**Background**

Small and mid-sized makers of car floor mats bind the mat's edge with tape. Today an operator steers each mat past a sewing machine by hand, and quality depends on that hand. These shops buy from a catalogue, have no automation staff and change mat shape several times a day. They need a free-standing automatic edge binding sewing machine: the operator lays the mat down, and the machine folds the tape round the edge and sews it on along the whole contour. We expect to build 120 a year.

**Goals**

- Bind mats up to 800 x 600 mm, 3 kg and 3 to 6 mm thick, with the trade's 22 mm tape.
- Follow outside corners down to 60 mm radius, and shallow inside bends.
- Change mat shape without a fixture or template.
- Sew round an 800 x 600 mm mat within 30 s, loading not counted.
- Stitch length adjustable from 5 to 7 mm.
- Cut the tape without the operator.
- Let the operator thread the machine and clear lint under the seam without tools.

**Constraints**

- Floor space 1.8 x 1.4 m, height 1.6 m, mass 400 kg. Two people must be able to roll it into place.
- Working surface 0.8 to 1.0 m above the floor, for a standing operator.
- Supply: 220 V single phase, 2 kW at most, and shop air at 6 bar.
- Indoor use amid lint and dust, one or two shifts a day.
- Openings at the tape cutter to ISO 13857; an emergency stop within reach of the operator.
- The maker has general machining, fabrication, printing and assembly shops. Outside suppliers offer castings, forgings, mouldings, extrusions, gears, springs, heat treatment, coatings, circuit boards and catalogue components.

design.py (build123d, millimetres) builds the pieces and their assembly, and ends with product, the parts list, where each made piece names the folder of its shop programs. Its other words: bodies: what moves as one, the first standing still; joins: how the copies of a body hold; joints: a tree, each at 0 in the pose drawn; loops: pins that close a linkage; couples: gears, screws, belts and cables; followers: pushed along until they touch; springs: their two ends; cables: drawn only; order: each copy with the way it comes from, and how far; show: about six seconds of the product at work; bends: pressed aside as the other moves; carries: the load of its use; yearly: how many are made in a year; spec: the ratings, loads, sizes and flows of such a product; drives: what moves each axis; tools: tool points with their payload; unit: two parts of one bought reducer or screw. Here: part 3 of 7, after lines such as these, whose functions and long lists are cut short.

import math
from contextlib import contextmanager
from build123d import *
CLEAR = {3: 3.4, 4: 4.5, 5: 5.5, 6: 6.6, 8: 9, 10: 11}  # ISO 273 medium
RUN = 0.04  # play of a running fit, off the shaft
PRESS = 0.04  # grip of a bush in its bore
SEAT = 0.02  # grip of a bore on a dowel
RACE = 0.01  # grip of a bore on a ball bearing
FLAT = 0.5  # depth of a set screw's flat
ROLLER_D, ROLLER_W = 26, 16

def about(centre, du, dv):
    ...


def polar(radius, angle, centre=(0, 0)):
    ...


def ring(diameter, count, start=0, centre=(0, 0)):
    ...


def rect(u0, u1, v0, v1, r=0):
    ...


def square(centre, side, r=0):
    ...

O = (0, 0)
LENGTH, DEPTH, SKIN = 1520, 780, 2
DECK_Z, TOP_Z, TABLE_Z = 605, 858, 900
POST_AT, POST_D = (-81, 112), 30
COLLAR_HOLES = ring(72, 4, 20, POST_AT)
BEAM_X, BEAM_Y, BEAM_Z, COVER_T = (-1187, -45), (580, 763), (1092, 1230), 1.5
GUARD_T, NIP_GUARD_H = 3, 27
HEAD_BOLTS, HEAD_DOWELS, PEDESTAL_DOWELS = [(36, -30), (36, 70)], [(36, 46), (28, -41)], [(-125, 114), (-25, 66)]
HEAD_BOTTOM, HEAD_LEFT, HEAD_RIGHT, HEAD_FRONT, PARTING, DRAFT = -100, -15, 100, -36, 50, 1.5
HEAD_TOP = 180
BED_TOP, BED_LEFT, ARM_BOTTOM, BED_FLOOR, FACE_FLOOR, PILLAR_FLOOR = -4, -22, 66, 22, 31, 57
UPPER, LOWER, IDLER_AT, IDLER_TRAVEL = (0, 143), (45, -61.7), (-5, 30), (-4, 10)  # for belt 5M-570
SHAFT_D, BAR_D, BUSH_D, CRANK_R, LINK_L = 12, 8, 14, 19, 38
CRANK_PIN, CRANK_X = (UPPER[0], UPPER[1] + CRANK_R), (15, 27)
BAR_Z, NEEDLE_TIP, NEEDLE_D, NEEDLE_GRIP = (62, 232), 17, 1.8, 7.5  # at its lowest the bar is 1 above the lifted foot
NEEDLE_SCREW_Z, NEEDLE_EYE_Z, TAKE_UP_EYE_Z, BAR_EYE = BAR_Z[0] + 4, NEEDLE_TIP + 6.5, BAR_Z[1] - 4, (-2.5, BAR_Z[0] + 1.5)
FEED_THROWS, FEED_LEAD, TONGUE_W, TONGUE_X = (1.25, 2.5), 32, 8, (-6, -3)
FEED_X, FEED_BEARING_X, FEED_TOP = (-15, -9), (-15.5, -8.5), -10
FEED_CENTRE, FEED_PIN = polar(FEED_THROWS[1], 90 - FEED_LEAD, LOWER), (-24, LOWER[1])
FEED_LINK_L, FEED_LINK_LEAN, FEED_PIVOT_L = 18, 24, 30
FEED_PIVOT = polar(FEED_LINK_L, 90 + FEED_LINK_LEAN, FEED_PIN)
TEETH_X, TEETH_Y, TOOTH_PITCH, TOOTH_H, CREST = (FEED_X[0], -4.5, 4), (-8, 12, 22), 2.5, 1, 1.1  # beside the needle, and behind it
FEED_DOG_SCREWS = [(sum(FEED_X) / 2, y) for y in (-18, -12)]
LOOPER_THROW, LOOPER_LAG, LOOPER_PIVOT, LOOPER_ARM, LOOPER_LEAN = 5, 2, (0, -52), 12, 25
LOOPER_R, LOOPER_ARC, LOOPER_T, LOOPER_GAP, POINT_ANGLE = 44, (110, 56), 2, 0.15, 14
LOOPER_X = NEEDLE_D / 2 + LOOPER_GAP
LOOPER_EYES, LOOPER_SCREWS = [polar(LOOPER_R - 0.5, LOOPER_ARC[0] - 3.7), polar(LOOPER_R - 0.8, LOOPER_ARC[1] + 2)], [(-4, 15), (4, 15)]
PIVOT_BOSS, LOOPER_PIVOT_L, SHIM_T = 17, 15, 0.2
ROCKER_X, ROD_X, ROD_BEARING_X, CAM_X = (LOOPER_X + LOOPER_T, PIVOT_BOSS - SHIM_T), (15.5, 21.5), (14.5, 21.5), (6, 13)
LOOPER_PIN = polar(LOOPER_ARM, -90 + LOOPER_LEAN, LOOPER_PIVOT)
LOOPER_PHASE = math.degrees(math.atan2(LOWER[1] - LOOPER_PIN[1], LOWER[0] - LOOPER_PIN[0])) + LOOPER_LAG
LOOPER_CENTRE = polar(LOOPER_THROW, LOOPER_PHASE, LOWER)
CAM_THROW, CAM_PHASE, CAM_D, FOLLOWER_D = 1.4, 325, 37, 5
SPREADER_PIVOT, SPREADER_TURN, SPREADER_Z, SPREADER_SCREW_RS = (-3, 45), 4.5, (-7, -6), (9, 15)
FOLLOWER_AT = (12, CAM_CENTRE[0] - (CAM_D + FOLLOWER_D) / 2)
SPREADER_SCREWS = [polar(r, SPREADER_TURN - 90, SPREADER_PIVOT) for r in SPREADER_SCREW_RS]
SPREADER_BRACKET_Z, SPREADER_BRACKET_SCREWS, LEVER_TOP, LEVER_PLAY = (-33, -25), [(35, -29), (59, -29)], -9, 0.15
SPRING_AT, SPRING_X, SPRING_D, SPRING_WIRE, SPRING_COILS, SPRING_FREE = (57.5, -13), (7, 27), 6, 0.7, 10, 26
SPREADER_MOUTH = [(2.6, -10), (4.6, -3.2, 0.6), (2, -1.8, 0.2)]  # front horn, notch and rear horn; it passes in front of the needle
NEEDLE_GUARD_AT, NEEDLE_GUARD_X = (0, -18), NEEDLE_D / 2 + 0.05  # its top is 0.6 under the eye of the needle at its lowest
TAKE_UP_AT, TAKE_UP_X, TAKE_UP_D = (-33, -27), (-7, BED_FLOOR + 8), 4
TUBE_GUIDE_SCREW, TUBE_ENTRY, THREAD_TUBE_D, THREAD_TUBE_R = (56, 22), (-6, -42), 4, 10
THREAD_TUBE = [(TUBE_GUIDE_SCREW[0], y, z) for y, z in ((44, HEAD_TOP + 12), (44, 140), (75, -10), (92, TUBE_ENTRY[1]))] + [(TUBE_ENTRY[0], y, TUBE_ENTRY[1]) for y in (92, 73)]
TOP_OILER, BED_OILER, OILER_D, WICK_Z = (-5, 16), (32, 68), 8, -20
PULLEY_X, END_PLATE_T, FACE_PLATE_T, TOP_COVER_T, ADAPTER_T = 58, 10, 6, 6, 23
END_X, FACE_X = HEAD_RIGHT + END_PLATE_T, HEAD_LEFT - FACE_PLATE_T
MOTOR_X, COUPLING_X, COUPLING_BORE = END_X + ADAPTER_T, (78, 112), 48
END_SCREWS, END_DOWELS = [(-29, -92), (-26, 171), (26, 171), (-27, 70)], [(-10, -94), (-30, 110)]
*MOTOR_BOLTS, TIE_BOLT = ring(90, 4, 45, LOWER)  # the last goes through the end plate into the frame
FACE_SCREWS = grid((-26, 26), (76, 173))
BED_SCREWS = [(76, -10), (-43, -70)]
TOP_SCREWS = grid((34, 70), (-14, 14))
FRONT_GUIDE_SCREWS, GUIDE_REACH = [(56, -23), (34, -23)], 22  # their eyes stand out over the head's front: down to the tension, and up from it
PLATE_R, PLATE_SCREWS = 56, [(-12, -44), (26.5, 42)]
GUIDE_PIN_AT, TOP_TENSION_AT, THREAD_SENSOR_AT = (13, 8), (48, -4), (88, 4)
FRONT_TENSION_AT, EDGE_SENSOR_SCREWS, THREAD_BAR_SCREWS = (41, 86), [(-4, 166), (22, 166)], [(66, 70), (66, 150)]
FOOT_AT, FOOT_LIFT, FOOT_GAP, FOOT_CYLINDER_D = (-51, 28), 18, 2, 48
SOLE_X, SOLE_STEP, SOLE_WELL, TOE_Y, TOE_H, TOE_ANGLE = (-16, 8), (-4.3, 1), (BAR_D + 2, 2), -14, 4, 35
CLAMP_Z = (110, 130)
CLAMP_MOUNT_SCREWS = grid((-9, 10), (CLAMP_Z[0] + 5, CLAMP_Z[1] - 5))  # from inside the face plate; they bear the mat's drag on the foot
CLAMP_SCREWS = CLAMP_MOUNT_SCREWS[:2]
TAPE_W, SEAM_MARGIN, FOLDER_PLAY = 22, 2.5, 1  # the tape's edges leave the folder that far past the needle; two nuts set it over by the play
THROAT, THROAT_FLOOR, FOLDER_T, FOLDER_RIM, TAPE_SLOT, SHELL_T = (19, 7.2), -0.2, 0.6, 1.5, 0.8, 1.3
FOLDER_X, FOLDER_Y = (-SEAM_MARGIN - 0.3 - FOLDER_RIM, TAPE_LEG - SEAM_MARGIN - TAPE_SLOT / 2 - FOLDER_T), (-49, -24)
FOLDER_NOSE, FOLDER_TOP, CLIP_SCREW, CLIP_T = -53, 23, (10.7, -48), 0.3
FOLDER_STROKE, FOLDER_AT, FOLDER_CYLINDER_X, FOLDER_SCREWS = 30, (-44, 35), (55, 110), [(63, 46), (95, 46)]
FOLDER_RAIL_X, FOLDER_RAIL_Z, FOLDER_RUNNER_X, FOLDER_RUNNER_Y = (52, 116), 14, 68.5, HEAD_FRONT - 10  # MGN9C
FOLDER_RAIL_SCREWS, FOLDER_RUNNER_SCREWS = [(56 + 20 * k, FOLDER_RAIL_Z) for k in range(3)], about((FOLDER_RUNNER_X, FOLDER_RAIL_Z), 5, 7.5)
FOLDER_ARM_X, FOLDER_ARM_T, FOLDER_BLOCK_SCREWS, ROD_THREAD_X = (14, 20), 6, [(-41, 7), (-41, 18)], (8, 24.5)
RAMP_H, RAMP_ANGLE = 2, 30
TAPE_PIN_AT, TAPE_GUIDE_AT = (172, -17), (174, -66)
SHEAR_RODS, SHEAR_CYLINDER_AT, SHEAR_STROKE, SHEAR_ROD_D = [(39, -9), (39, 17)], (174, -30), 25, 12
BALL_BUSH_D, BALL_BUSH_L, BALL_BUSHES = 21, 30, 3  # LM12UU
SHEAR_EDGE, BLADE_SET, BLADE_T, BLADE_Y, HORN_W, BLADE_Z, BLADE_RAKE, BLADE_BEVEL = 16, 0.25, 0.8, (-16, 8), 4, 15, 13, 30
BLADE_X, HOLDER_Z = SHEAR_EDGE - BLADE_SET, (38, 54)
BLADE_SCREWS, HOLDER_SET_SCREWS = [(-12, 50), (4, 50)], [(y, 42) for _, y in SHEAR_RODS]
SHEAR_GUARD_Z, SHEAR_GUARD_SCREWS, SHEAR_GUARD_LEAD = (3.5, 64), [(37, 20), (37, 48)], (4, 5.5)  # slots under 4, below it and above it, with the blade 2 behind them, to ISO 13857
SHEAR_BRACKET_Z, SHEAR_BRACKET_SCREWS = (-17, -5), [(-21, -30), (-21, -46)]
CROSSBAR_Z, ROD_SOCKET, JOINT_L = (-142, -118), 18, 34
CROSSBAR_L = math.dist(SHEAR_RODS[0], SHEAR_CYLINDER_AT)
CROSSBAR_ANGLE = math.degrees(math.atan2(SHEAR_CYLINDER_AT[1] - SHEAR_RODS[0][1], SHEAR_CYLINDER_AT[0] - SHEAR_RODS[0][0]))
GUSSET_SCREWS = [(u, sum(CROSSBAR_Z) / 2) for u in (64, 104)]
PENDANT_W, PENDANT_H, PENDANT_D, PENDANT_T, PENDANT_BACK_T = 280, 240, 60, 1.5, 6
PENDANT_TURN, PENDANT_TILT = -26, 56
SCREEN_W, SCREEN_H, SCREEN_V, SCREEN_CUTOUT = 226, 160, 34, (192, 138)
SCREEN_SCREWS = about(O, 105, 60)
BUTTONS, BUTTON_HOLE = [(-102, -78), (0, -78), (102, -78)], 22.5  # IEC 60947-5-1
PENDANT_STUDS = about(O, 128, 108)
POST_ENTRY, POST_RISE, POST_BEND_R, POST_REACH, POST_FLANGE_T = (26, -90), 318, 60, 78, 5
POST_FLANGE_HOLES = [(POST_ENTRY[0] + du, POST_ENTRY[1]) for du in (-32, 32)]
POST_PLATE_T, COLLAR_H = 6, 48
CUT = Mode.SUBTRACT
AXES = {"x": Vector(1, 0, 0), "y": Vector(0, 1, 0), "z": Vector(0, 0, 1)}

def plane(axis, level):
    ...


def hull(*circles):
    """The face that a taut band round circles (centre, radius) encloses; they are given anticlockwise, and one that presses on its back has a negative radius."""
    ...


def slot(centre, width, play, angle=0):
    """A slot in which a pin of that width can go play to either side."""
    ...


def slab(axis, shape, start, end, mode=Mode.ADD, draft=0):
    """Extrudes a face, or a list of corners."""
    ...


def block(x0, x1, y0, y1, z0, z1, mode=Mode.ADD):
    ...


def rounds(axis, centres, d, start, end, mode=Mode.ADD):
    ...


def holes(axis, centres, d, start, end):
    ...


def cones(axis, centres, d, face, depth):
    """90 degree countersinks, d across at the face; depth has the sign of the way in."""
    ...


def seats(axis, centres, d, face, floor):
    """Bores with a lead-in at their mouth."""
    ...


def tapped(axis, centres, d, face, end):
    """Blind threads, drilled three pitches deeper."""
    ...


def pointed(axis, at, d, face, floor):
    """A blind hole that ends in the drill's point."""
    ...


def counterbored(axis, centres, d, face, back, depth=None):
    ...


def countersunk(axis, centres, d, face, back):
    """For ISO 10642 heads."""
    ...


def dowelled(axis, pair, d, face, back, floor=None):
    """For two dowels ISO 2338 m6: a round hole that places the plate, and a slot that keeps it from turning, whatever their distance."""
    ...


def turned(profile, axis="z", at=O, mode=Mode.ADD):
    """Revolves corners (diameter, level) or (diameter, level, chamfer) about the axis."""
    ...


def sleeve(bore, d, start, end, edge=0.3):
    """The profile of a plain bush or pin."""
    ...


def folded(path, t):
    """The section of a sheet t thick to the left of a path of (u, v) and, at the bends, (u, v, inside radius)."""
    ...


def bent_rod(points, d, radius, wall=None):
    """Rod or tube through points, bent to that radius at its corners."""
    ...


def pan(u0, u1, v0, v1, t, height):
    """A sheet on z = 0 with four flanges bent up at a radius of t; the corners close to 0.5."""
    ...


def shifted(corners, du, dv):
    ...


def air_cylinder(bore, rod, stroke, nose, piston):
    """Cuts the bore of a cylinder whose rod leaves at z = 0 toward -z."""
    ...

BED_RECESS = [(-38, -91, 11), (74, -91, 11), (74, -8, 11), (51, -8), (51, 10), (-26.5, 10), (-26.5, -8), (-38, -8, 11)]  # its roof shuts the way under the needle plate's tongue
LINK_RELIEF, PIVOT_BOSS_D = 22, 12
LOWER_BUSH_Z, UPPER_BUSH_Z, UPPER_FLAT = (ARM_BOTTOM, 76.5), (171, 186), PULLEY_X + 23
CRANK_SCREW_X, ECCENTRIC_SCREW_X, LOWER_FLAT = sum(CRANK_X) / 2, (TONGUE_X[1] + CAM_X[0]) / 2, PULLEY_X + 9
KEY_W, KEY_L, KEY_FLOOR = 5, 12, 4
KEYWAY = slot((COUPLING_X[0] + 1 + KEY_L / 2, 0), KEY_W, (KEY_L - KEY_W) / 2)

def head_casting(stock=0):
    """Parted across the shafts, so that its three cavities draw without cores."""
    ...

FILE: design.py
def make_head_frame():
    with BuildPart() as part:
        add(head_casting())
        block(BED_LEFT, HEAD_RIGHT, -60, 90, HEAD_BOTTOM - 10, HEAD_BOTTOM, CUT)
        block(HEAD_LEFT, HEAD_RIGHT, -60, 90, HEAD_TOP, HEAD_TOP + 10, CUT)
        block(BED_LEFT, PARTING, -60, 90, BED_TOP, 2, CUT)
        block(HEAD_LEFT, HEAD_RIGHT, -45, HEAD_FRONT, 2, HEAD_TOP, CUT)
        slab("x", BED_RECESS, BED_LEFT, BED_FLOOR, CUT)
        holes("x", [FEED_PIVOT], LINK_RELIEF, BED_LEFT, BED_FLOOR)
        rounds("x", [LOOPER_PIVOT], PIVOT_BOSS_D, BED_FLOOR, PIVOT_BOSS)
        holes("x", [UPPER, LOWER], 24, HEAD_LEFT, HEAD_RIGHT)
        holes("x", [UPPER], 28 - RACE, FACE_FLOOR - 1, FACE_FLOOR + 9)
        seats("x", [LOWER], 28 - RACE, BED_FLOOR, BED_FLOOR + 8)
        holes("x", [LOWER], 28 - RACE, PILLAR_FLOOR + 1, PILLAR_FLOOR - 9)
        holes("z", [O], BUSH_D, HEAD_TOP, ARM_BOTTOM - 1)
        holes("z", SHEAR_RODS, SHEAR_ROD_D + 1, HEAD_BOTTOM, BED_TOP)
        seats("z", SHEAR_RODS, BALL_BUSH_D, HEAD_BOTTOM, HEAD_BOTTOM + BALL_BUSHES * BALL_BUSH_L)
        holes("z", [(UPPER_FLAT, 0)], 13, HEAD_TOP, UPPER[1])
        holes("y", [(COUPLING_X[0] + 7, LOWER[1] + 15)], 9, 90, LOWER[0])  # for the key to the coupling's screw
        holes("y", [TUBE_ENTRY], THREAD_TUBE_D + 0.1, 90, 70)
        holes("z", [TOP_OILER], OILER_D - SEAT, HEAD_TOP, HEAD_TOP - 16)
        pointed("z", BED_OILER, OILER_D - SEAT, BED_TOP, WICK_Z - 4)
        holes("x", [(BED_OILER[1], WICK_Z)], 4, BED_FLOOR, BED_OILER[0])
        holes("x", [SPRING_AT], SPRING_D + 1.5, BED_FLOOR, SPRING_X[1])
        holes("x", [NEEDLE_GUARD_AT], 5.1, BED_FLOOR, BED_FLOOR + 7.5)
        pointed("x", TAKE_UP_AT, TAKE_UP_D + 0.1, BED_FLOOR, TAKE_UP_X[1])
        tapped("x", [LOOPER_PIVOT], 6, PIVOT_BOSS, PIVOT_BOSS + 11)
        tapped("x", [FEED_PIVOT], 8, BED_FLOOR, BED_FLOOR + 15)
        tapped("x", SPREADER_BRACKET_SCREWS, 4, BED_FLOOR, BED_FLOOR + 9)
        tapped("x", FACE_SCREWS, 4, HEAD_LEFT, HEAD_LEFT + 9)
        tapped("x", BED_SCREWS, 4, BED_LEFT, BED_LEFT + 9)
        holes("x", SHEAR_GUARD_SCREWS, 3, PARTING, PILLAR_FLOOR)
        tapped("x", END_SCREWS, 5, HEAD_RIGHT, HEAD_RIGHT - 13)
        holes("x", END_DOWELS, 5 - SEAT / 2, HEAD_RIGHT, HEAD_RIGHT - 9)
        tapped("x", [TIE_BOLT], 6, HEAD_RIGHT, HEAD_RIGHT - 16)
        tapped("z", TOP_SCREWS, 4, HEAD_TOP, HEAD_TOP - 7)
        tapped("z", PLATE_SCREWS, 4, BED_TOP, BED_TOP - 8)
        tapped("z", HEAD_BOLTS, 8, HEAD_BOTTOM, HEAD_BOTTOM + 15)
        holes("z", HEAD_DOWELS, 6 - SEAT / 2, HEAD_BOTTOM, HEAD_BOTTOM + 10)
        tapped("y", [FRONT_TENSION_AT], 6, HEAD_FRONT, HEAD_FRONT + 10)
        tapped("y", EDGE_SENSOR_SCREWS + THREAD_BAR_SCREWS + FOLDER_SCREWS + FOLDER_RAIL_SCREWS, 3, HEAD_FRONT, HEAD_FRONT + 6)
    return part.part


def make_face_plate():
    x = (FACE_X, HEAD_LEFT)
    with BuildPart() as part:
        slab("x", [(HEAD_FRONT, ARM_BOTTOM + 2, 12), (36, ARM_BOTTOM + 2, 12), (36, HEAD_TOP, 14), (HEAD_FRONT, HEAD_TOP, 14)], *x)
        holes("x", FACE_SCREWS, CLEAR[4], *x)
        countersunk("x", CLAMP_MOUNT_SCREWS, 4, HEAD_LEFT, FACE_X)
    return part.part


def make_bed_cover():
    with BuildPart() as part:
        slab("x", rect(-48, 81, HEAD_BOTTOM + 1, BED_TOP - 1, 5), BED_LEFT - SKIN, BED_LEFT)
        holes("x", BED_SCREWS, CLEAR[4], BED_LEFT - SKIN, BED_LEFT)
    return part.part


def make_thumb_screw():
    with BuildPart() as part:
        turned([(0, -10), (4, -10, 0.4), (4, 0), (10, 0), (10, 8, 0.8), (0, 8)])
    return part.part


def make_oiler():
    with BuildPart() as part:
        turned([(4, -9), (OILER_D, -9, 0.4), (OILER_D, 0), (OILER_D + 2, 0), (OILER_D + 2, 1, 0.3), (3, 1), (0, 0.5), (0, -4), (4, -4)])
    return part.part


def make_felt_washer():
    with BuildPart() as part:
        turned(sleeve(BAR_D, 26, 0, 3))
    return part.part


def make_end_plate():
    x = (END_X, HEAD_RIGHT)
    with BuildPart() as part:
        slab("x", [(HEAD_FRONT, HEAD_BOTTOM - 2, 5), (86, HEAD_BOTTOM - 2, 5), (86, -20, 10), (70, -8, 10), (37, 132, 80), (37, HEAD_TOP, 14), (HEAD_FRONT, HEAD_TOP, 14)], *x)
        holes("x", [UPPER], 24, *x)
        seats("x", [UPPER], 28 - RACE, END_X, END_X - 8)
        holes("x", [LOWER], COUPLING_BORE, *x)
        seats("x", [LOWER], 70, END_X, END_X - 4)  # for the motor adapter's pilot
        holes("x", MOTOR_BOLTS, 6, *x)
        holes("x", [TIE_BOLT], CLEAR[6], *x)
        holes("x", SHEAR_BRACKET_SCREWS, 6, *x)
        dowelled("x", END_DOWELS, 5, *x)
        slab("x", hull(*[((IDLER_AT[0] + dy, IDLER_AT[1]), CLEAR[8] / 2) for dy in IDLER_TRAVEL]), *x, CUT)
        counterbored("x", END_SCREWS, 5, *x)
    return part.part


def make_motor_adapter():
    with BuildPart() as part:
        slab("z", square(O, 80, 4), 0, ADAPTER_T)
        rounds("z", [O], 70 - 2.5 * RUN, 0, -3)
        holes("z", [O], COUPLING_BORE, -3, ADAPTER_T)
        seats("z", [O], 70, ADAPTER_T, ADAPTER_T - 4)  # pilot of an 80 servo
        holes("z", ring(90, 4, 45), CLEAR[6], 0, ADAPTER_T)
    return part.part


def make_shaft_coupling():
    length = COUPLING_X[1] - COUPLING_X[0]
    with BuildPart() as part:
        turned([(14, 0), (44, 0, 0.5), (44, 14), (38, 14), (38, length - 14), (44, length - 14), (44, length, 0.5), (19, length), (19, length / 2), (14, length / 2)])
        block(-KEY_W / 2, KEY_W / 2, 0, KEY_FLOOR + KEY_W + 0.3, 0, length / 2, CUT)  # keyways to DIN 6885
        block(0, 12.3, -3, 3, length / 2, length, CUT)
    return part.part


def make_key():
    with BuildPart() as part:
        slab("z", KEYWAY, KEY_FLOOR, KEY_FLOOR + KEY_W)
    return part.part


def make_idler_post():
    length = HEAD_RIGHT - PULLEY_X - ROLLER_W - 2
    with BuildPart() as part:
        slab("z", hexagon(16), 0, length)
        holes("z", [O], 8, 0, length)
    return part.part


def make_roller():
    """Its stud stands on z = 0."""
    with BuildPart() as part:
        turned([(10 + RUN, 1), (ROLLER_D, 1, 0.5), (ROLLER_D, ROLLER_W + 1, 0.5), (13.1, ROLLER_W + 1), (13.1, ROLLER_W - 2), (10 + RUN, ROLLER_W - 2)])
    return part.part


def make_roller_stud():
    with BuildPart() as part:
        turned([(0, -10), (8, -10, 0.8), (8, 0), (13, 0), (13, 0.95), (10, 0.95), (10, ROLLER_W - 1.95), (13, ROLLER_W - 1.95), (13, ROLLER_W + 1), (0, ROLLER_W + 1)])
        slab("z", hexagon(5), ROLLER_W + 1, ROLLER_W - 3, CUT)
    return part.part


def make_top_cover():
    z = (HEAD_TOP + TOP_COVER_T, HEAD_TOP)
    with BuildPart() as part:
        slab("z", [(8, -27, 12), (HEAD_RIGHT, -27, 5), (HEAD_RIGHT, 27, 5), (8, 27, 12)], *z)
        counterbored("z", TOP_SCREWS, 4, *z, 3)
        holes("z", [GUIDE_PIN_AT], 5, *z)
        holes("z", [TOP_TENSION_AT, THREAD_SENSOR_AT], 6, *z)
        holes("z", [TUBE_GUIDE_SCREW, *FRONT_GUIDE_SCREWS], 4, *z)
    return part.part


def make_thread_bar():
    with BuildPart() as part:
        slab("y", rect(56, 76, 52, 166, 3), HEAD_FRONT - 4, HEAD_FRONT)
        holes("y", THREAD_BAR_SCREWS, CLEAR[3], HEAD_FRONT - 4, HEAD_FRONT)
    return part.part


def make_upper_shaft():
    r = SHAFT_D / 2
    with BuildPart() as part:
        turned(sleeve(0, SHAFT_D, CRANK_X[0], END_X + 26, 0.5), "x")
        for x in (UPPER_FLAT, END_X + 7):
            block(x - 5, x + 5, -r, r, r - FLAT, r, CUT)
        block(CRANK_SCREW_X - 4, CRANK_SCREW_X + 4, -r, r, FLAT - r, -r, CUT)
    return part.part


def across_feed(width, offset=0):
    """A strip that lies along the feed crank's throw."""
    return [polar(u, 90 - FEED_LEAD, polar(offset + v, -FEED_LEAD)) for u, v in ((-20, -width / 2), (20, -width / 2), (20, width / 2), (-20, width / 2))]


def make_lower_shaft():
    shoulder, end = PILLAR_FLOOR - 1, COUPLING_X[0] + 15
    with BuildPart() as part:
        turned([(0, TONGUE_X[0]), (SHAFT_D, TONGUE_X[0], 0.5), (SHAFT_D, shoulder), (16, shoulder), (16, PULLEY_X), (14, PULLEY_X), (14, end, 0.5), (0, end)], "x")
        for side in (-1, 1):
            slab("x", across_feed(4, side * (TONGUE_W / 2 + 2 - RUN / 2)), *TONGUE_X, CUT)
        block(ECCENTRIC_SCREW_X - 3.5, ECCENTRIC_SCREW_X + 3.5, -7, 7, SHAFT_D / 2 - FLAT, 7, CUT)
        block(LOWER_FLAT - 4, LOWER_FLAT + 4, -7, 7, 7 - FLAT, 7, CUT)
        slab("z", KEYWAY, KEY_FLOOR, 7, CUT)
        tapped("x", [O], 5, TONGUE_X[0], TONGUE_X[0] + 13)
    return part.part


def make_crank():
    x = CRANK_X
    with BuildPart() as part:
        slab("x", [(-8, CRANK_R + 7, 7), (-12, 0, 6), (-24, -8, 3), (-15, -23, 14), (15, -23, 14), (24, -8, 3), (12, 0, 6), (8, CRANK_R + 7, 7)], *x)
        rounds("x", [O], 16, x[1], FACE_FLOOR + 1)
        seats("x", [O], SHAFT_D, FACE_FLOOR + 1, x[0])
        holes("x", [(0, CRANK_R)], 6 - SEAT, *x)
        holes("z", [(CRANK_SCREW_X, 0)], 6, 0, -23)
    return part.part


LINK_X = (8, 14.6)
WRIST_PIN_D, WRIST_PIN_X, WRIST_PIN_EDGE = 6, (LINK_X[0] - 0.3, LINK_X[1] - 0.2), 0.3


def make_needle_link():
    with BuildPart() as part:
        slab("x", hull((O, 7.5), ((0, -LINK_L), 6.5)), *LINK_X)
        holes("x", [O], 10 - 1.5 * SEAT, *LINK_X)  # for an HK0606
        holes("x", [(0, -LINK_L)], WRIST_PIN_D + RUN, *LINK_X)
        holes("z", [(sum(LINK_X) / 2, 0)], 2, -LINK_L - 7, -LINK_L)  # oil hole, which meets the felt at each stroke
    return part.part


def make_needle_bearing():
    with BuildPart() as part:
        turned(sleeve(6.03, 10, 0, 6))
    return part.part


def make_bar_clamp(stock=0):
    """Its pin, which rocks in the bronze link, is hardened and ground."""
    (shoulder, end), d = WRIST_PIN_X, WRIST_PIN_D + stock
    with BuildPart() as part:
        slab("x", rect(-7, 7, -6, 6, 2), -10, shoulder)
        turned([(0, shoulder), (d, shoulder), (d, end) if stock else (d, end, WRIST_PIN_EDGE), (0, end)], "x")
        holes("z", [O], BAR_D, -6, 6)
        holes("x", [O], 5, 0, -10)
    return part.part


def make_needle_bar():
    """The needle's screw lies flush in it, so that nothing wider than the bar comes down to the foot."""
    r = BAR_D / 2
    with BuildPart() as part:
        turned(sleeve(0, BAR_D - RUN, *BAR_Z, 0.3))
        holes("z", [O], 2.05, BAR_Z[0], BAR_Z[0] + NEEDLE_GRIP)
        holes("y", [(0, NEEDLE_SCREW_Z)], 2.5, -r, r)
        holes("y", [BAR_EYE], 1.2, -r, r)
        holes("x", [(0, TAKE_UP_EYE_Z)], 2.2, -r, r)
    return part.part


def bar_bush(length):
    """Its bore closes to the bar's nominal size as it is pressed in."""
    with BuildPart() as part:
        turned(sleeve(BAR_D + 0.03, BUSH_D + PRESS, 0, length))
    return part.part


def make_lower_bush():
    return bar_bush(LOWER_BUSH_Z[1] - LOWER_BUSH_Z[0])


def make_upper_bush():
    return bar_bush(UPPER_BUSH_Z[1] - UPPER_BUSH_Z[0])


def make_needle():
    eye, top = NEEDLE_EYE_Z, BAR_Z[0] + NEEDLE_GRIP
    with BuildPart() as part:
        turned([(0, NEEDLE_TIP), (NEEDLE_D, NEEDLE_TIP + 5), (NEEDLE_D, BAR_Z[0] - 5), (2, BAR_Z[0] - 3), (2, top), (0, top)])
        holes("x", [(0, eye)], 0.8, -1, 1)
        slab("y", [(1, eye + 1), (0.5, eye + 2), (0.5, eye + 6), (1, eye + 7)], -1, 1, CUT)  # scarf
    return part.part


def make_handwheel():
    with BuildPart() as part:
        turned([(SHAFT_D + 0.02, END_X, 0.3), (16, END_X), (16, END_X + 2), (30, END_X + 2), (30, END_X + 12), (60, END_X + 12, 1.5), (60, END_X + 26, 3), (SHAFT_D + 0.02, END_X + 26, 0.3)], "x")
        holes("z", [(END_X + 7, 0)], 5, 0, 15)
    return part.part


JOURNAL_D = 25.008  # k5, for a 6805


def make_eccentric(stock=0):
    """Journals for the ball bearings of looper rod and spreader cam, about the shaft."""
    middle, rod, cam = (CAM_X[1] + ROD_BEARING_X[0]) / 2, polar(LOOPER_THROW, LOOPER_PHASE), polar(CAM_THROW, CAM_PHASE)
    with BuildPart() as part:
        rounds("x", [O], 22, TONGUE_X[1], CAM_X[0])
        rounds("x", [cam], JOURNAL_D + stock, *CAM_X)
        rounds("x", [cam], 28, CAM_X[1], middle)
        rounds("x", [rod], 28, middle, ROD_BEARING_X[0])
        rounds("x", [rod], JOURNAL_D + stock, *ROD_BEARING_X)
        rounds("x", [O], 14.5, ROD_BEARING_X[1], BED_FLOOR)
        holes("x", [O], SHAFT_D, TONGUE_X[1], BED_FLOOR)
        holes("z", [(ECCENTRIC_SCREW_X, 0)], 5, 0, 11)
    return part.part


JOURNAL_END = FEED_BEARING_X[0] - 0.3


def make_feed_crank(stock=0):
    """About its journal. The end screw clamps it on the shaft's tongue, at the stitch length that is set."""
    with BuildPart() as part:
        rounds("x", [O], 19, FEED_BEARING_X[1], TONGUE_X[1] - 0.5)
        rounds("x", [O], 15 + stock, JOURNAL_END, FEED_BEARING_X[1])  # bore of a 6902
        slab("x", across_feed(TONGUE_W), *TONGUE_X, CUT)
        slab("x", hull(*[(polar(-throw, 90 - FEED_LEAD), CLEAR[5] / 2) for throw in FEED_THROWS]), JOURNAL_END, TONGUE_X[0], CUT)
    return part.part


def make_end_washer():
    with BuildPart() as part:
        turned(sleeve(CLEAR[5], 22, -4, 0))
        cones("z", [O], 11.3, -4, 2.9)
    return part.part


def make_feed_bar():
    """It hangs on the feed crank and on a leaning link, so that the teeth run round a level ellipse."""
    z = FEED_PIN[1]
    with BuildPart() as part:
        slab("x", hull((FEED_CENTRE, 18), (FEED_PIN, 7.5)), *FEED_X)
        slab("x", [(-8, z), (26, z), (TEETH_Y[2], FEED_TOP, 2), (-22, FEED_TOP, 2), (-22, -22, 3), (-8, -30, 6)], *FEED_X)
        holes("x", [FEED_CENTRE], 28 - RACE, *FEED_X)
        holes("x", [FEED_PIN], 8 - SEAT, *FEED_X)
        tapped("z", FEED_DOG_SCREWS, 3, FEED_TOP, FEED_TOP - 6)
    return part.part


def tooth_gaps():
    return [TEETH_Y[0] + TOOTH_PITCH * (k + 0.5) for k in range(round((TEETH_Y[2] - TEETH_Y[0]) / TOOTH_PITCH))]


def make_feed_dog(toothed=True):
    """Its long row takes the mat beside the needle; its wide one takes the sewn binding behind it."""
    (left, middle, right), (front, bridge, rear) = TEETH_X, TEETH_Y
    with BuildPart() as part:
        slab("z", [(left, front), (middle, front), (middle, bridge, 2.1), (right, bridge), (right, rear), (left, rear)], -2.3, CREST)
        block(*FEED_X, front, rear, FEED_TOP, -2.3)
        block(*FEED_X, -22, front, FEED_TOP, FEED_TOP + 3)
        holes("z", FEED_DOG_SCREWS, CLEAR[3], FEED_TOP, FEED_TOP + 3)
        for y in tooth_gaps() if toothed else ():
            slab("x", [(y - TOOTH_H, CREST), (y, CREST - TOOTH_H), (y + TOOTH_H, CREST)], left, right, CUT)
    return part.part


def make_feed_link():
    """Upright, about its pivot."""
    x = (BED_FLOOR - FEED_PIVOT_L + 0.2, BED_FLOOR)
    with BuildPart() as part:
        slab("x", hull((O, 8), ((0, -FEED_LINK_L), 7)), *x)
        holes("x", [O], 10 + RUN, *x)
        holes("x", [(0, -FEED_LINK_L)], 8 + RUN, *x)
        holes("z", [(4, 0)], 2.5, 8, -FEED_LINK_L)  # oil hole to both eyes
    return part.part


def shoulder_screw(d, length, thread_d, thread_l, head, height, key):
    with BuildPart() as part:
        turned([(0, -thread_l), (thread_d, -thread_l, 0.8), (thread_d, 0), (d, 0), (d, length), (head, length), (head, length + height, 0.5), (0, length + height)])
        slab("z", hexagon(key), length + height, length + 2, CUT)
    return part.part


def make_feed_pivot():
    return shoulder_screw(10, FEED_PIVOT_L, 8, 13, 16, 7, 5)


def make_spreader():
    """Its arm passes right of the needle. While the looper is forward, the mouth gathers the thread that rises from the looper's eye,
    and holds it 4 left of the needle's line until the point has come down between thread and looper."""
    (x, rear), (_, front) = SPREADER_SCREWS
    inner, outer = 10.6, 14
    with BuildPart() as part:
        slab("z", [(x - 3.4, rear + 3, 1), (x - 3, front - 3, 2), (inner, 9, 6), (inner, 0, 0.6), *SPREADER_MOUTH[::-1], (9, SPREADER_MOUTH[0][1], 3), (outer, -3, 4), (outer, 11, 8), (x + 4, front, 3), (x + 3.4, rear + 3, 1)], *SPREADER_Z)
        holes("z", SPREADER_SCREWS, CLEAR[3], *SPREADER_Z)
    return part.part


def make_spreader_lever():
    (x, y), low, top = SPREADER_PIVOT, SPREADER_BRACKET_Z[1], LEVER_TOP - LEVER_PLAY
    seat = SPRING_X[0] + 2
    with BuildPart() as part:
        slab("z", hull((SPREADER_SCREWS[1], 3.5), ((4, 24.5), -3.5), (FOLLOWER_AT, 4), (SPREADER_PIVOT, 5.5)), -14, top)  # notched for the looper's heel
        slab("z", hull(*[(at, 3.5) for at in SPREADER_SCREWS]), top, SPREADER_Z[0])
        slab("z", [(x - 4, y, 1), (x + 4, y - 2, 1), (seat, SPRING_AT[0] - 5, 1), (seat, SPRING_AT[0] + 5, 1), (x + 3, SPRING_AT[0] + 5, 3)], -17.5, top)
        rounds("z", [SPREADER_PIVOT], 11, low, top)
        rounds("z", [FOLLOWER_AT], 8, low, top)
        holes("z", [SPREADER_PIVOT], 6 + RUN, low, top)
        holes("z", [FOLLOWER_AT], FOLLOWER_D - SEAT, low, top)
        holes("z", SPREADER_SCREWS, 3, -14, SPREADER_Z[0])
        holes("x", [SPRING_AT], SPRING_D + 0.5, seat, SPRING_X[0])
        holes("y", [(x, WICK_Z - 1)], 2.5, y, y + 6)  # oil hole
    return part.part


def make_spreader_bracket():
    x, y = SPREADER_PIVOT
    (front, _), (rear, _) = SPREADER_BRACKET_SCREWS
    flange = BED_FLOOR - 5
    with BuildPart() as part:
        slab("z", [(BED_FLOOR, front - 5), (BED_FLOOR, rear + 5), (flange, rear + 5), (flange, y + 7, 2.1), (x - 5, y + 7, 4), (x - 5, y - 5, 4), (x + 2, y - 5), (x + 4, y - 3, 2.1), (flange, y - 3, 2.1), (flange, front - 5)], *SPREADER_BRACKET_Z)
        holes("z", [SPREADER_PIVOT], 5, *SPREADER_BRACKET_Z)
        holes("x", SPREADER_BRACKET_SCREWS, CLEAR[4], flange, BED_FLOOR)
    return part.part


def make_spreader_pivot():
    return shoulder_screw(6, LEVER_TOP - SPREADER_BRACKET_Z[1], 5, 8, 10, 4.5, 3)


def make_spreader_spring():
    with BuildPart() as part:
        rounds("z", [O], SPRING_D, 0, SPRING_X[1] - SPRING_X[0])
        holes("z", [O], SPRING_D - 2 * SPRING_WIRE, 0, SPRING_X[1] - SPRING_X[0])
    return part.part


def make_looper_rod():
    with BuildPart() as part:
        slab("x", hull((LOOPER_CENTRE, 3.5), (LOOPER_PIN, 3.5)), *ROD_X)
        rounds("x", [LOOPER_CENTRE], 44, *ROD_X)
        rounds("x", [LOOPER_PIN], 9.5, *ROD_X)
        holes("x", [LOOPER_CENTRE], 37 - RACE, *ROD_X)  # for a 6805
        holes("x", [LOOPER_PIN], 5 - SEAT, *ROD_X)
    return part.part


def make_looper_rocker():
    """Upright, about its pivot."""
    x = (ROCKER_X[0], ROD_X[0] - 0.2)
    with BuildPart() as part:
        slab("x", [(-5.5, -LOOPER_ARM - 5.5, 5), (5.5, -LOOPER_ARM - 5.5, 5), (9, 0, 10), (9, 20, 3), (-9, 20, 3), (-9, 0, 10)], *x)
        rounds("x", [O], PIVOT_BOSS_D, x[1], ROCKER_X[1])
        holes("x", [O], 8 + RUN, *ROCKER_X)
        holes("x", [(0, -LOOPER_ARM)], 5 + RUN, *x)
        holes("x", LOOPER_SCREWS, 3, *x)
        holes("z", [(sum(x) / 2, 0)], 2.5, 20, -LOOPER_ARM - 6)  # oil hole to both eyes
    return part.part


GROOVE_W, GROOVE_DEPTH = 1.5, 0.6
GROOVE = [LOOPER_EYES[0], polar(LOOPER_R - 0.8, sum(LOOPER_ARC) / 2), LOOPER_EYES[1]]


def make_looper(blank=False):
    """It points against the feed, and draws back 3 past the needle. Its point takes the loop in the scarf, when the needle has risen 4.6."""
    x, (tip, heel), outer, inner = (LOOPER_X, ROCKER_X[0]), LOOPER_ARC, LOOPER_R + 0.7, LOOPER_R - 2.3
    with BuildPart() as part:
        with BuildSketch(plane("x", x[0])):
            with BuildLine():
                CenterArc(O, outer, heel - 4, tip - heel + 2)
                CenterArc(O, inner, heel, tip - heel - 6)
                Polyline(polar(outer, tip - 2), polar(LOOPER_R, tip), polar(inner, tip - 6))
                Polyline(polar(inner, heel), (14, 24), (-9, 20), (-9, 10), (9, 10), (21, 22), polar(outer, heel - 4))
            make_face()
        extrude(amount=LOOPER_T, dir=AXES["x"])
        holes("x", LOOPER_SCREWS, CLEAR[3], *x)
        holes("x", LOOPER_EYES, 1, *x)
        if not blank:
            with BuildSketch(plane("x", x[1])):
                SlotArc(Edge.make_three_point_arc(*GROOVE), GROOVE_W)
            extrude(amount=GROOVE_DEPTH, dir=-AXES["x"], mode=CUT)
            with BuildSketch(Plane((x[0], *polar(LOOPER_R, tip)), x_dir=AXES["x"], z_dir=(0, *polar(1, tip)))):
                Polygon((0.3, 0), (LOOPER_T, 0), (LOOPER_T, (LOOPER_T - 0.3) / math.tan(math.radians(POINT_ANGLE))), align=None)
            extrude(amount=5, both=True, mode=CUT)
    return part.part


def make_looper_pivot():
    return shoulder_screw(8, LOOPER_PIVOT_L, 6, 9, 13, 5.5, 4)


def make_washer(bore, d, t):
    with BuildPart() as part:
        rounds("z", [O], d, 0, t)
        holes("z", [O], bore, 0, t)
    return part.part


def make_wave_washer(bore=8.4, d=12.5, t=0.15, free_height=1.2, waves=3, steps=8):
    """It is drawn at its free height; the pivot's head presses it down."""
    with BuildPart() as part:
        for wave in range(waves):
            for k in range(steps + 1):
                rise = (free_height - t) * math.sin(math.pi * k / steps) ** 2
                with BuildSketch(Plane.XZ.rotated((0, 0, 360 / waves * (wave + k / steps)))):
                    with Locations(((d + bore) / 4, rise + t / 2)):
                        Rectangle((d - bore) / 2, t)
            loft()
    return part.part

def make_takeup_pin():
    """The looper thread turns back through its eye, so that the looper takes up as much as it gives while it draws back."""
    length = TAKE_UP_X[1] - TAKE_UP_X[0]
    with BuildPart() as part:
        turned(sleeve(0, TAKE_UP_D, 0, length, 0.5))
        holes("x", [(0, length - 3)], 1.5, -TAKE_UP_D, TAKE_UP_D)
    return part.part


def make_thread_tube():
    return bent_rod(THREAD_TUBE, THREAD_TUBE_D, THREAD_TUBE_R, 0.5)


RAMP_Y, RAMP_X, SILL_Y, CHAIN_GROOVE = FOLDER_Y[1] + 0.5, FOLDER_X[0] - FOLDER_PLAY - 0.3, BLADE_Y[0] - 1, (2, 1.2)
NEEDLE_SLOT = slot((0, 1.1), 3.4, 1.1, 90)  # the looper thread has room beside the needle


def make_needle_plate(blank=False):
    """It is open toward folder and shear, so that it slides out past them; the blade bears on its ground edge, and its tongue is the sill under the shear's guard."""
    z, (left, middle, right), (front, bridge, rear), edge = (0, BED_TOP), TEETH_X, TEETH_Y, SHEAR_EDGE + 0.2 * blank
    with BuildPart() as part:
        rounds("z", [O], 2 * PLATE_R, *z)
        slab("z", [(RAMP_X, -60), (60, -60), (60, 60), (PARTING - 2, 60), (PARTING - 2, 28), (edge, 28, 3), (edge, SILL_Y), (PARTING - 2, SILL_Y), (PARTING - 2, RAMP_Y), (RAMP_X, RAMP_Y)], *z, CUT)
        holes("z", [(SHEAR_EDGE, SILL_Y)], 2, *z)  # run-out for the grinding wheel
        slab("z", [(left - 0.4, front - 5, 1), (middle + 0.4, front - 5, 1), (middle + 0.4, bridge - 5), (right + 0.4, bridge - 5, 1), (right + 0.4, rear + 5, 1), (left - 0.4, rear + 5, 1)], *z, CUT)
        countersunk("z", PLATE_SCREWS, 4, *z)
        if not blank:
            slab("z", NEEDLE_SLOT, *z, CUT)
            block(-CHAIN_GROOVE[0] / 2, CHAIN_GROOVE[0] / 2, 1, bridge, -CHAIN_GROOVE[1], 0, CUT)
            slab("x", [(RAMP_Y, 0), (RAMP_Y, -RAMP_H), (RAMP_Y + RAMP_H / math.tan(math.radians(RAMP_ANGLE)), 0)], RAMP_X, PARTING, CUT)  # it lifts the tape's lower edge
    return part.part


def make_cylinder_clamp():
    x, y = FOOT_AT
    with BuildPart() as part:
        slab("z", [(FACE_X, -16, 1), (FACE_X, y + 30, 26), (x - 30, y + 30, 28), (x - 30, y - 18, 20), (x - 13, y - 28, 4), (x - 13, -16, 2)], *CLAMP_Z)
        holes("z", [FOOT_AT], FOOT_CYLINDER_D, *CLAMP_Z)
        block(x - 2.5, x + 2.5, -20, y, *CLAMP_Z, CUT)
        tapped("x", CLAMP_MOUNT_SCREWS, 4, FACE_X, FACE_X - 7.5)
        tapped("x", CLAMP_SCREWS, 4, x, x + 13.5)
        holes("x", CLAMP_SCREWS, CLEAR[4], x - 14, x)
    return part.part


FOOT_CYLINDER_Z = 77


def make_foot_cylinder():
    with BuildPart() as part:
        turned(sleeve(0, FOOT_CYLINDER_D, 0, 146, 1.5))
        air_cylinder(25, 12, FOOT_LIFT, 30, 12)
        holes("z", [O], 24, 146, 138)
    return part.part


def make_foot_cylinder_cap():
    with BuildPart() as part:
        turned([(0, 138), (24, 138), (24, 146), (32, 146), (32, 166, 2), (0, 166)])
        rounds("x", [(0, 158)], 12, 0, 36)
    return part.part


def make_foot_piston():
    reach = FOOT_GAP + 8 - FOOT_CYLINDER_Z
    with BuildPart() as part:
        turned([(0, reach), (12, reach, 0.5), (12, 30), (25 - RUN, 30), (25 - RUN, 42), (0, 42)])
        block(-6, FLAT - 6, -6, 6, reach + 5, reach + 13, CUT)
    return part.part


def make_presser_foot():
    """Its sole is stepped for the binding, so that it presses mat and tape together on the teeth."""
    z, (step_x, step_h), heel = FOOT_GAP, SOLE_STEP, TEETH_Y[2] + 2
    with BuildPart() as part:
        slab("z", hull((FOOT_AT, 11), ((-10, 15), 7)), z + 5, z + 11)
        slab("z", rect(*SOLE_X, TOE_Y, heel, 4), z, z + 5)
        block(step_x, SOLE_X[1], TOE_Y, heel, z, z + step_h, CUT)
        rounds("z", [FOOT_AT], 22, z + 5, z + 24)
        slab("z", hull(((SOLE_X[0] + 2.5, -7), 2), ((SOLE_X[0] + 2.5, 0), 2)), z + 5, z + 18)  # finger guard
        seats("z", [FOOT_AT], 12, z + 24, z + 8)
        holes("z", [O], 3.2, z, z + 5)
        holes("z", [O], SOLE_WELL[0], z + 5, z + 5 - SOLE_WELL[1])  # for the needle bar's end, when the foot is up
        slab("x", [(TOE_Y, z), (TOE_Y + TOE_H / math.tan(math.radians(TOE_ANGLE)), z), (TOE_Y, z + TOE_H)], *SOLE_X, CUT)
        holes("x", [(FOOT_AT[1], z + 17)], 5, FOOT_AT[0], FOOT_AT[0] - 11)
    return part.part


def throat(wall):
    """The side view of the folder's throat, with that much added above and below."""
    (y0, y1), low = FOLDER_Y, THROAT_FLOOR - wall
    return [(y0, low), (y1, low), (y1, THROAT_FLOOR + THROAT[1] + wall), (y0, THROAT_FLOOR + THROAT[0] + wall)]


def make_folder():
    """The inner wall: the mat's edge runs in its throat, and the tape round its back, in a closed slot that is flat at the mouth and a C at the exit."""
    lip, web = FOLDER_X
    with BuildPart() as part:
        slab("x", throat(FOLDER_T), lip, web + FOLDER_T)
        slab("x", throat(FOLDER_T + TAPE_SLOT - RUN / 2), lip, lip + FOLDER_RIM)
        slab("x", throat(0), lip, web, CUT)
    return part.part


def make_folder_block():
    """The outer wall; the tape comes along its front and turns round its nose into the slot."""
    lip, back, wall = FOLDER_X[0], FOLDER_X[1] + FOLDER_T + TAPE_SLOT, FOLDER_T + TAPE_SLOT + SHELL_T
    with BuildPart() as part:
        slab("z", [(back, FOLDER_NOSE, 3), (FOLDER_ARM_X[0], FOLDER_NOSE), (FOLDER_ARM_X[0], -35), (back, -35)], THROAT_FLOOR - wall, FOLDER_TOP)
        slab("x", throat(wall), lip, back + SHELL_T)
        slab("x", throat(FOLDER_T + TAPE_SLOT), lip, back, CUT)
        tapped("x", FOLDER_BLOCK_SCREWS, 3, FOLDER_ARM_X[0], FOLDER_ARM_X[0] - 5.5)
        tapped("z", [CLIP_SCREW], 3, FOLDER_TOP, FOLDER_TOP - 6)
    return part.part


def make_tape_clip():
    """It presses the tape on the folder block, and so brakes it and keeps its cut end."""
    (x, y), r = CLIP_SCREW, 4 * CLIP_T
    with BuildPart() as part:
        slab("x", folded([(FOLDER_NOSE - 2, 3), (FOLDER_NOSE, 7, r), (FOLDER_NOSE, 12, r), (FOLDER_NOSE - 3, FOLDER_TOP, r), (y + 3.5, FOLDER_TOP)], CLIP_T), x - 3.2, x + 3.2)
        holes("z", [CLIP_SCREW], CLEAR[3], FOLDER_TOP, FOLDER_TOP + CLIP_T)
    return part.part


def make_folder_arm():
    """It carries the folder on the guide's runner; its fork lies loose round the piston rod, between two nuts."""
    (left, right), (y, z), front = FOLDER_ARM_X, FOLDER_AT, FOLDER_RUNNER_Y - FOLDER_ARM_T
    low, high, end, rear = FOLDER_RAIL_Z - 12, FOLDER_RAIL_Z + 12, FOLDER_RUNNER_X + 11, HEAD_FRONT - 0.5
    with BuildPart() as part:
        slab("y", [(left, low), (end, low, 3), (end, high, 3), (right, high, 3.1), (right, z + 6), (left, z + 6)], front, FOLDER_RUNNER_Y)
        block(left, right, FOLDER_RUNNER_Y, rear, low, z + 6)
        block(left, right, y - 2.5, rear, z - 2.3, z + 2.3, CUT)
        counterbored("y", FOLDER_RUNNER_SCREWS, 3, front, FOLDER_RUNNER_Y)
        countersunk("x", FOLDER_BLOCK_SCREWS, 3, right, left)
    return part.part


def small_rail(play=0):
    """The section of an MGN9 rail on the head's front."""
    half = [(0, 4.5), (3.5, 4.5), (4.4, 3.6), (5.3, 4.5), (6.5 + play, 4.5)]
    return [(HEAD_FRONT - out, FOLDER_RAIL_Z + side * (across + play)) for side in (1, -1) for out, across in half[::side]]


def make_folder_rail():
    with BuildPart() as part:
        slab("x", small_rail(), *FOLDER_RAIL_X)
        counterbored("y", FOLDER_RAIL_SCREWS, 3, HEAD_FRONT - 6.5, HEAD_FRONT)
    return part.part


def make_folder_runner():
    x = (FOLDER_RUNNER_X - 14.5, FOLDER_RUNNER_X + 14.5)
    with BuildPart() as part:
        slab("x", rect(FOLDER_RUNNER_Y, HEAD_FRONT - 2, FOLDER_RAIL_Z - 10, FOLDER_RAIL_Z + 10, 0.5), *x)
        slab("x", small_rail(RUN), *x, CUT)
        holes("y", FOLDER_RUNNER_SCREWS, 3, FOLDER_RUNNER_Y, FOLDER_RUNNER_Y + 3)
    return part.part


FOLDER_PISTON_X = FOLDER_CYLINDER_X[0] + 12


def make_folder_cylinder():
    y, z = FOLDER_AT
    with BuildPart() as part:
        slab("x", rect(y - 8, HEAD_FRONT, z - 8, z + 16, 1.5), *FOLDER_CYLINDER_X)
        holes("x", [FOLDER_AT], 4 + RUN, FOLDER_CYLINDER_X[0], FOLDER_PISTON_X)
        holes("x", [FOLDER_AT], 10, FOLDER_PISTON_X, FOLDER_PISTON_X + 6 + FOLDER_STROKE)
        holes("y", FOLDER_SCREWS, CLEAR[3], y - 8, HEAD_FRONT)
    return part.part


def make_folder_piston():
    tip, x = ROD_THREAD_X[0], FOLDER_PISTON_X
    with BuildPart() as part:
        turned([(0, tip), (4, tip, 0.3), (4, x), (10 - RUN, x), (10 - RUN, x + 6), (0, x + 6)], "x", FOLDER_AT)
    return part.part


BLADE_HEEL = (BLADE_Y[1] - HORN_W, BLADE_Z)


def make_shear_blade():
    """A spring blade: its horn never leaves the needle plate's edge, and presses the raked edge against it as in scissors."""
    (y0, y1), (heel, _), x = BLADE_Y, BLADE_HEEL, (BLADE_X, BLADE_X + BLADE_T)
    with BuildPart() as part:
        slab("x", [(y0, BLADE_Z + (heel - y0) * math.tan(math.radians(BLADE_RAKE))), BLADE_HEEL, (heel, -3, 1), (y1, -3, 1), (y1, HOLDER_Z[1]), (y0, HOLDER_Z[1])], *x)
        with BuildSketch(Plane((BLADE_X, *BLADE_HEEL), x_dir=AXES["x"], z_dir=(0, *polar(1, 180 - BLADE_RAKE)))):
            Polygon(O, (BLADE_T, 0), (BLADE_T, BLADE_T / math.tan(math.radians(BLADE_BEVEL))), align=None)
        extrude(amount=30, mode=CUT)
        holes("x", BLADE_SCREWS, CLEAR[3], *x)
    return part.part


def make_blade_holder():
    (x, front), (_, rear) = SHEAR_RODS
    face = BLADE_X + BLADE_T
    with BuildPart() as part:
        slab("z", [(face, front - 9, 1), (x + 9, front - 9, 6), (x + 9, rear + 9, 6), (face, rear + 9, 1)], *HOLDER_Z)
        seats("z", SHEAR_RODS, SHEAR_ROD_D, *HOLDER_Z)
        tapped("x", BLADE_SCREWS, 3, face, face + 7)
        holes("x", HOLDER_SET_SCREWS, 5, face, x)
    return part.part


def make_shear_rod():
    low, z, r = CROSSBAR_Z[1] - ROD_SOCKET, HOLDER_SET_SCREWS[0][1], SHEAR_ROD_D / 2
    with BuildPart() as part:
        turned(sleeve(0, SHEAR_ROD_D - RUN, low, HOLDER_Z[1], 0.5))
        tapped("z", [O], 6, low, low + 16)
        block(-r, FLAT - r, -r, r, z - 3.5, z + 3.5, CUT)
    return part.part


def make_ball_bush():
    with BuildPart() as part:
        turned(sleeve(SHEAR_ROD_D, BALL_BUSH_D - RACE, 0, BALL_BUSH_L, 0.5))
    return part.part


def make_shear_guard():
    """It shuts the blade in, down to a slot over the needle plate that no fingertip passes; its bevels flatten the tape into that slot as the folder draws back."""
    (low, top), (run, rise), left, front = SHEAR_GUARD_Z, SHEAR_GUARD_LEAD, SOLE_X[1] + 0.5, RAMP_Y
    inside, nose, rear, end = SHEAR_EDGE - 2.5, BLADE_Y[0] - 2.5, SHEAR_RODS[1][1] + 10, PARTING - 0.5
    outer = [(end, front), (left, front, 2), (left, -2, 10), (inside - 0.5, rear + GUARD_T, 2), (PARTING - GUARD_T, rear + GUARD_T, 1), (PARTING - GUARD_T, rear + 15), (PARTING, rear + 15)]
    with BuildPart() as part:
        slab("z", outer + [(PARTING, rear), (SHEAR_EDGE, rear), (inside, BLADE_Y[1]), (inside, nose), (end, nose)], low, top)
        slab("y", [(left, low), (left + run, low), (left, low + rise)], front, rear, CUT)
        slab("x", [(front, low), (front + run, low), (front, low + rise)], left, end, CUT)
        holes("x", SHEAR_GUARD_SCREWS, CLEAR[3], PARTING - GUARD_T, PARTING)
    return part.part


def make_crossbar():
    """About the front rod; both rods stand in its sockets."""
    (low, top), (u, v) = CROSSBAR_Z, polar(math.dist(*SHEAR_RODS), 90 - CROSSBAR_ANGLE)
    with BuildPart() as part:
        slab("z", [(-13, -10, 6), (CROSSBAR_L + 12, -10, 2), (CROSSBAR_L + 12, 10, 2), (46, 10, 30), (u + 8, v + 12, 10), (u - 13, v + 12, 8)], low, top)
        seats("z", [O, (u, v)], SHEAR_ROD_D, top, top - ROD_SOCKET)
        holes("z", [O, (u, v)], CLEAR[6], low, top)
        counterbored("z", [(CROSSBAR_L, 0)], 8, low, top)
        holes("y", GUSSET_SCREWS, 4, -10, 10)
    return part.part


def make_floating_joint():
    with BuildPart() as part:
        turned([(0, -JOINT_L), (16, -JOINT_L, 0.5), (16, -22), (28, -22, 1), (28, 0, 1), (8, 0), (8, 11, 0.8), (0, 11)])
        holes("z", [O], 8, -JOINT_L, 16 - JOINT_L)
    return part.part


def make_gusset():
    low, top = CROSSBAR_Z
    with BuildPart() as part:
        slab("y", [(50, low, 2), (118, low, 2), (118, top + 28, 4), (106, top + 28, 6), (50, top - 2, 4)], -14, -10)
        holes("y", GUSSET_SCREWS, CLEAR[4], -14, -10)
    return part.part


def make_shear_bracket():
    (x, y), (low, top), lug = SHEAR_CYLINDER_AT, SHEAR_BRACKET_Z, TAPE_GUIDE_AT[1] - 8
    with BuildPart() as part:
        slab("z", [(END_X, -36), (x - 36, -36, 8), (x - 24, y - 23, 4), (x - 6, lug, 6), (x + 6, lug, 6), (x + 23, y - 23, 4), (x + 23, y + 23, 4), (END_X, y + 23)], low, top)
        block(END_X, END_X + 12, -36, y + 23, -54, low)
        holes("x", SHEAR_BRACKET_SCREWS, CLEAR[6], END_X, END_X + 12)
        holes("z", about(SHEAR_CYLINDER_AT, 17, 17), CLEAR[6], low, top)
        holes("z", [TAPE_PIN_AT], 8, low, top)
        holes("z", [TAPE_GUIDE_AT], 6, low, top)
    return part.part


def make_tape_guide():
    return shoulder_screw(8, 30, 6, 11, 13, 5.5, 4)


SHEAR_CYLINDER_Z = SHEAR_BRACKET_Z[0] - 60
SHEAR_REACH = CROSSBAR_Z[1] + JOINT_L - SHEAR_CYLINDER_Z


def make_shear_cylinder():
    with BuildPart() as part:
        slab("z", square(O, 45, 5), 0, 60)
        air_cylinder(32, 16, SHEAR_STROKE, 14, 10)
        holes("z", about(O, 17, 17), 6, 60, 50)
        rounds("x", [(0, 10), (0, 50)], 11, 22, 36)
    return part.part


def make_shear_piston():
    reach, top = SHEAR_REACH, 24 + SHEAR_STROKE
    with BuildPart() as part:
        turned([(0, reach), (16, reach, 0.5), (16, top - 10), (32 - RUN, top - 10), (32 - RUN, top), (0, top)])
        holes("z", [O], 8, reach, reach + 16)
    return part.part


def threaded_rod(d, length):
    """A stainless rod, threaded at its lower end."""
    with BuildPart() as part:
        turned(sleeve(0, d, 0, length, 0.5))
    return part.part


def make_tape_pin():
    return threaded_rod(8, 90)


def make_thread_pin():
    with BuildPart() as part:
        add(threaded_rod(5, 112))
        holes("x", [(0, 106)], 2, -3, 3)  # eye
    return part.part


def make_thread_guide():
    eye = (GUIDE_REACH, 0)
    with BuildPart() as part:
        slab("z", hull((O, 5), (eye, 4.5)), 0, COVER_T)
        holes("z", [O], CLEAR[4], 0, COVER_T)
        holes("z", [eye], THREAD_TUBE_D + 0.4, 0, COVER_T)
    return part.part


def make_tension():
    with BuildPart() as part:
        turned([(0, -6), (6, -6, 0.5), (6, 0), (16, 0), (16, 4), (24, 5), (24, 6), (12, 7), (24, 8), (24, 9), (15, 10), (11, 20), (20, 20, 1), (20, 28, 2), (0, 28)])
    return part.part


def make_thread_sensor():
    with BuildPart() as part:
        turned([(0, -6), (6, -6, 0.5), (6, 0), (12, 0), (12, 4), (7, 4), (7, 68, 1), (0, 68)])
        slab("y", [(-24, 28, 3), (-2, 22), (-2, 60), (-24, 54, 3)], -6, 6)
    return part.part


def make_edge_sensor():
    with BuildPart() as part:
        slab("y", rect(-12, 30, 112, 160, 5), HEAD_FRONT - 26, HEAD_FRONT)
        slab("y", rect(-10, 28, 158, 171, 3), HEAD_FRONT - 3, HEAD_FRONT)
        rounds("z", [(0, HEAD_FRONT - 18)], 12, 108, 112)
        holes("y", EDGE_SENSOR_SCREWS, CLEAR[3], HEAD_FRONT - 3, HEAD_FRONT)
    return part.part


# ---------------------------------------------------------------- pendant


def make_pendant_case():
    """Lies on its face, so that y runs down the face."""
    w, h = SCREEN_CUTOUT[0] / 2, SCREEN_CUTOUT[1] / 2
    with BuildPart() as part:
        pan(-PENDANT_W / 2, PENDANT_W / 2, -PENDANT_H / 2, PENDANT_H / 2, PENDANT_T, PENDANT_D)
        slab("z", rect(-w, w, -SCREEN_V - h, -SCREEN_V + h, 1), 0, PENDANT_T, CUT)
        holes("z", shifted(SCREEN_SCREWS, 0, -SCREEN_V), CLEAR[3], 0, PENDANT_T)
        holes("z", [(u, -v) for u, v in BUTTONS], BUTTON_HOLE, 0, PENDANT_T)
    return part.part


def make_pendant_stud():
    length = PENDANT_D - PENDANT_T - PENDANT_BACK_T
    with BuildPart() as part:
        turned(sleeve(0, 10, 0, length, 0.5))
        tapped("z", [O], 4, 0, 12)
    return part.part


def make_pendant_back():
    z, w, h = (-PENDANT_D, PENDANT_BACK_T - PENDANT_D), PENDANT_W / 2 - 2, PENDANT_H / 2 - 2
    with BuildPart() as part:
        slab("z", rect(-w, w, -h, h, 2), *z)
        holes("z", PENDANT_STUDS, CLEAR[4], *z)
        holes("z", POST_FLANGE_HOLES, 6, *z)
        holes("z", [POST_ENTRY], 26, *z)
    return part.part


def make_post():
    turn = 90 - PENDANT_TILT
    with BuildPart() as part:
        with BuildLine(Plane.XZ) as path:
            Line(O, (0, POST_RISE))
            CenterArc((POST_BEND_R, POST_RISE), POST_BEND_R, 180, -PENDANT_TILT)
            knee = polar(POST_BEND_R, 180 - PENDANT_TILT, (POST_BEND_R, POST_RISE))
            Line(knee, polar(POST_REACH, turn, knee))
        with BuildSketch():
            Circle(POST_D / 2)
            Circle(POST_D / 2 - 2, mode=CUT)
        sweep(path=path.line)
    return part.part


def make_post_flange():
    z, (u, v) = (-PENDANT_D - POST_FLANGE_T, -PENDANT_D), POST_ENTRY
    with BuildPart() as part:
        slab("z", rect(u - 44, u + 44, v - 23, v + 23, 10), *z)
        holes("z", POST_FLANGE_HOLES, CLEAR[6], *z)
        holes("z", [POST_ENTRY], 22, *z)
    return part.part


def make_post_plate():
    z = (DECK_Z, DECK_Z + POST_PLATE_T)
    with BuildPart() as part:
        slab("z", square(POST_AT, 124, 2), *z)
        holes("z", COLLAR_HOLES, CLEAR[6], *z)
        holes("z", [POST_AT], 22, *z)
    return part.part


def octagon(across):
    return ring(across / math.cos(math.pi / 8), 8, 22.5)


def make_post_collar():
    with BuildPart() as part:
        slab("z", octagon(88), 0, 12)
        slab("z", octagon(54), 12, COLLAR_H - 6)
        seats("z", [O], POST_D + 0.2, COLLAR_H - 6, 0)
        holes("z", shifted(COLLAR_HOLES, -POST_AT[0], -POST_AT[1]), CLEAR[6], 0, 12)
        holes("y", [(0, 20), (0, 33)], 6, 0, 27)
    return part.part


def make_touch_panel():
    w, h = SCREEN_CUTOUT[0] / 2 - 0.5, SCREEN_CUTOUT[1] / 2 - 0.5
    with BuildPart() as part:
        slab("z", rect(-SCREEN_W / 2, SCREEN_W / 2, -SCREEN_H / 2, SCREEN_H / 2, 5), 0, 5)
        slab("z", rect(-w, w, -h, h, 2), -34, 0)
        holes("z", SCREEN_SCREWS, 3, 0, 4.3)
        block(-88, 88, -50, 54, 3.5, 5, CUT)
    return part.part


def make_screen_glass():
    with BuildPart() as part:
        block(-88, 88, -50, 54, 3.5, 4.5)
    return part.part


def panel_switch(head, depth):
    """A 22 mm operator on z = 0, with its contact block behind."""
    turned([(0, -depth), (22, -depth), (22, 0), *head])
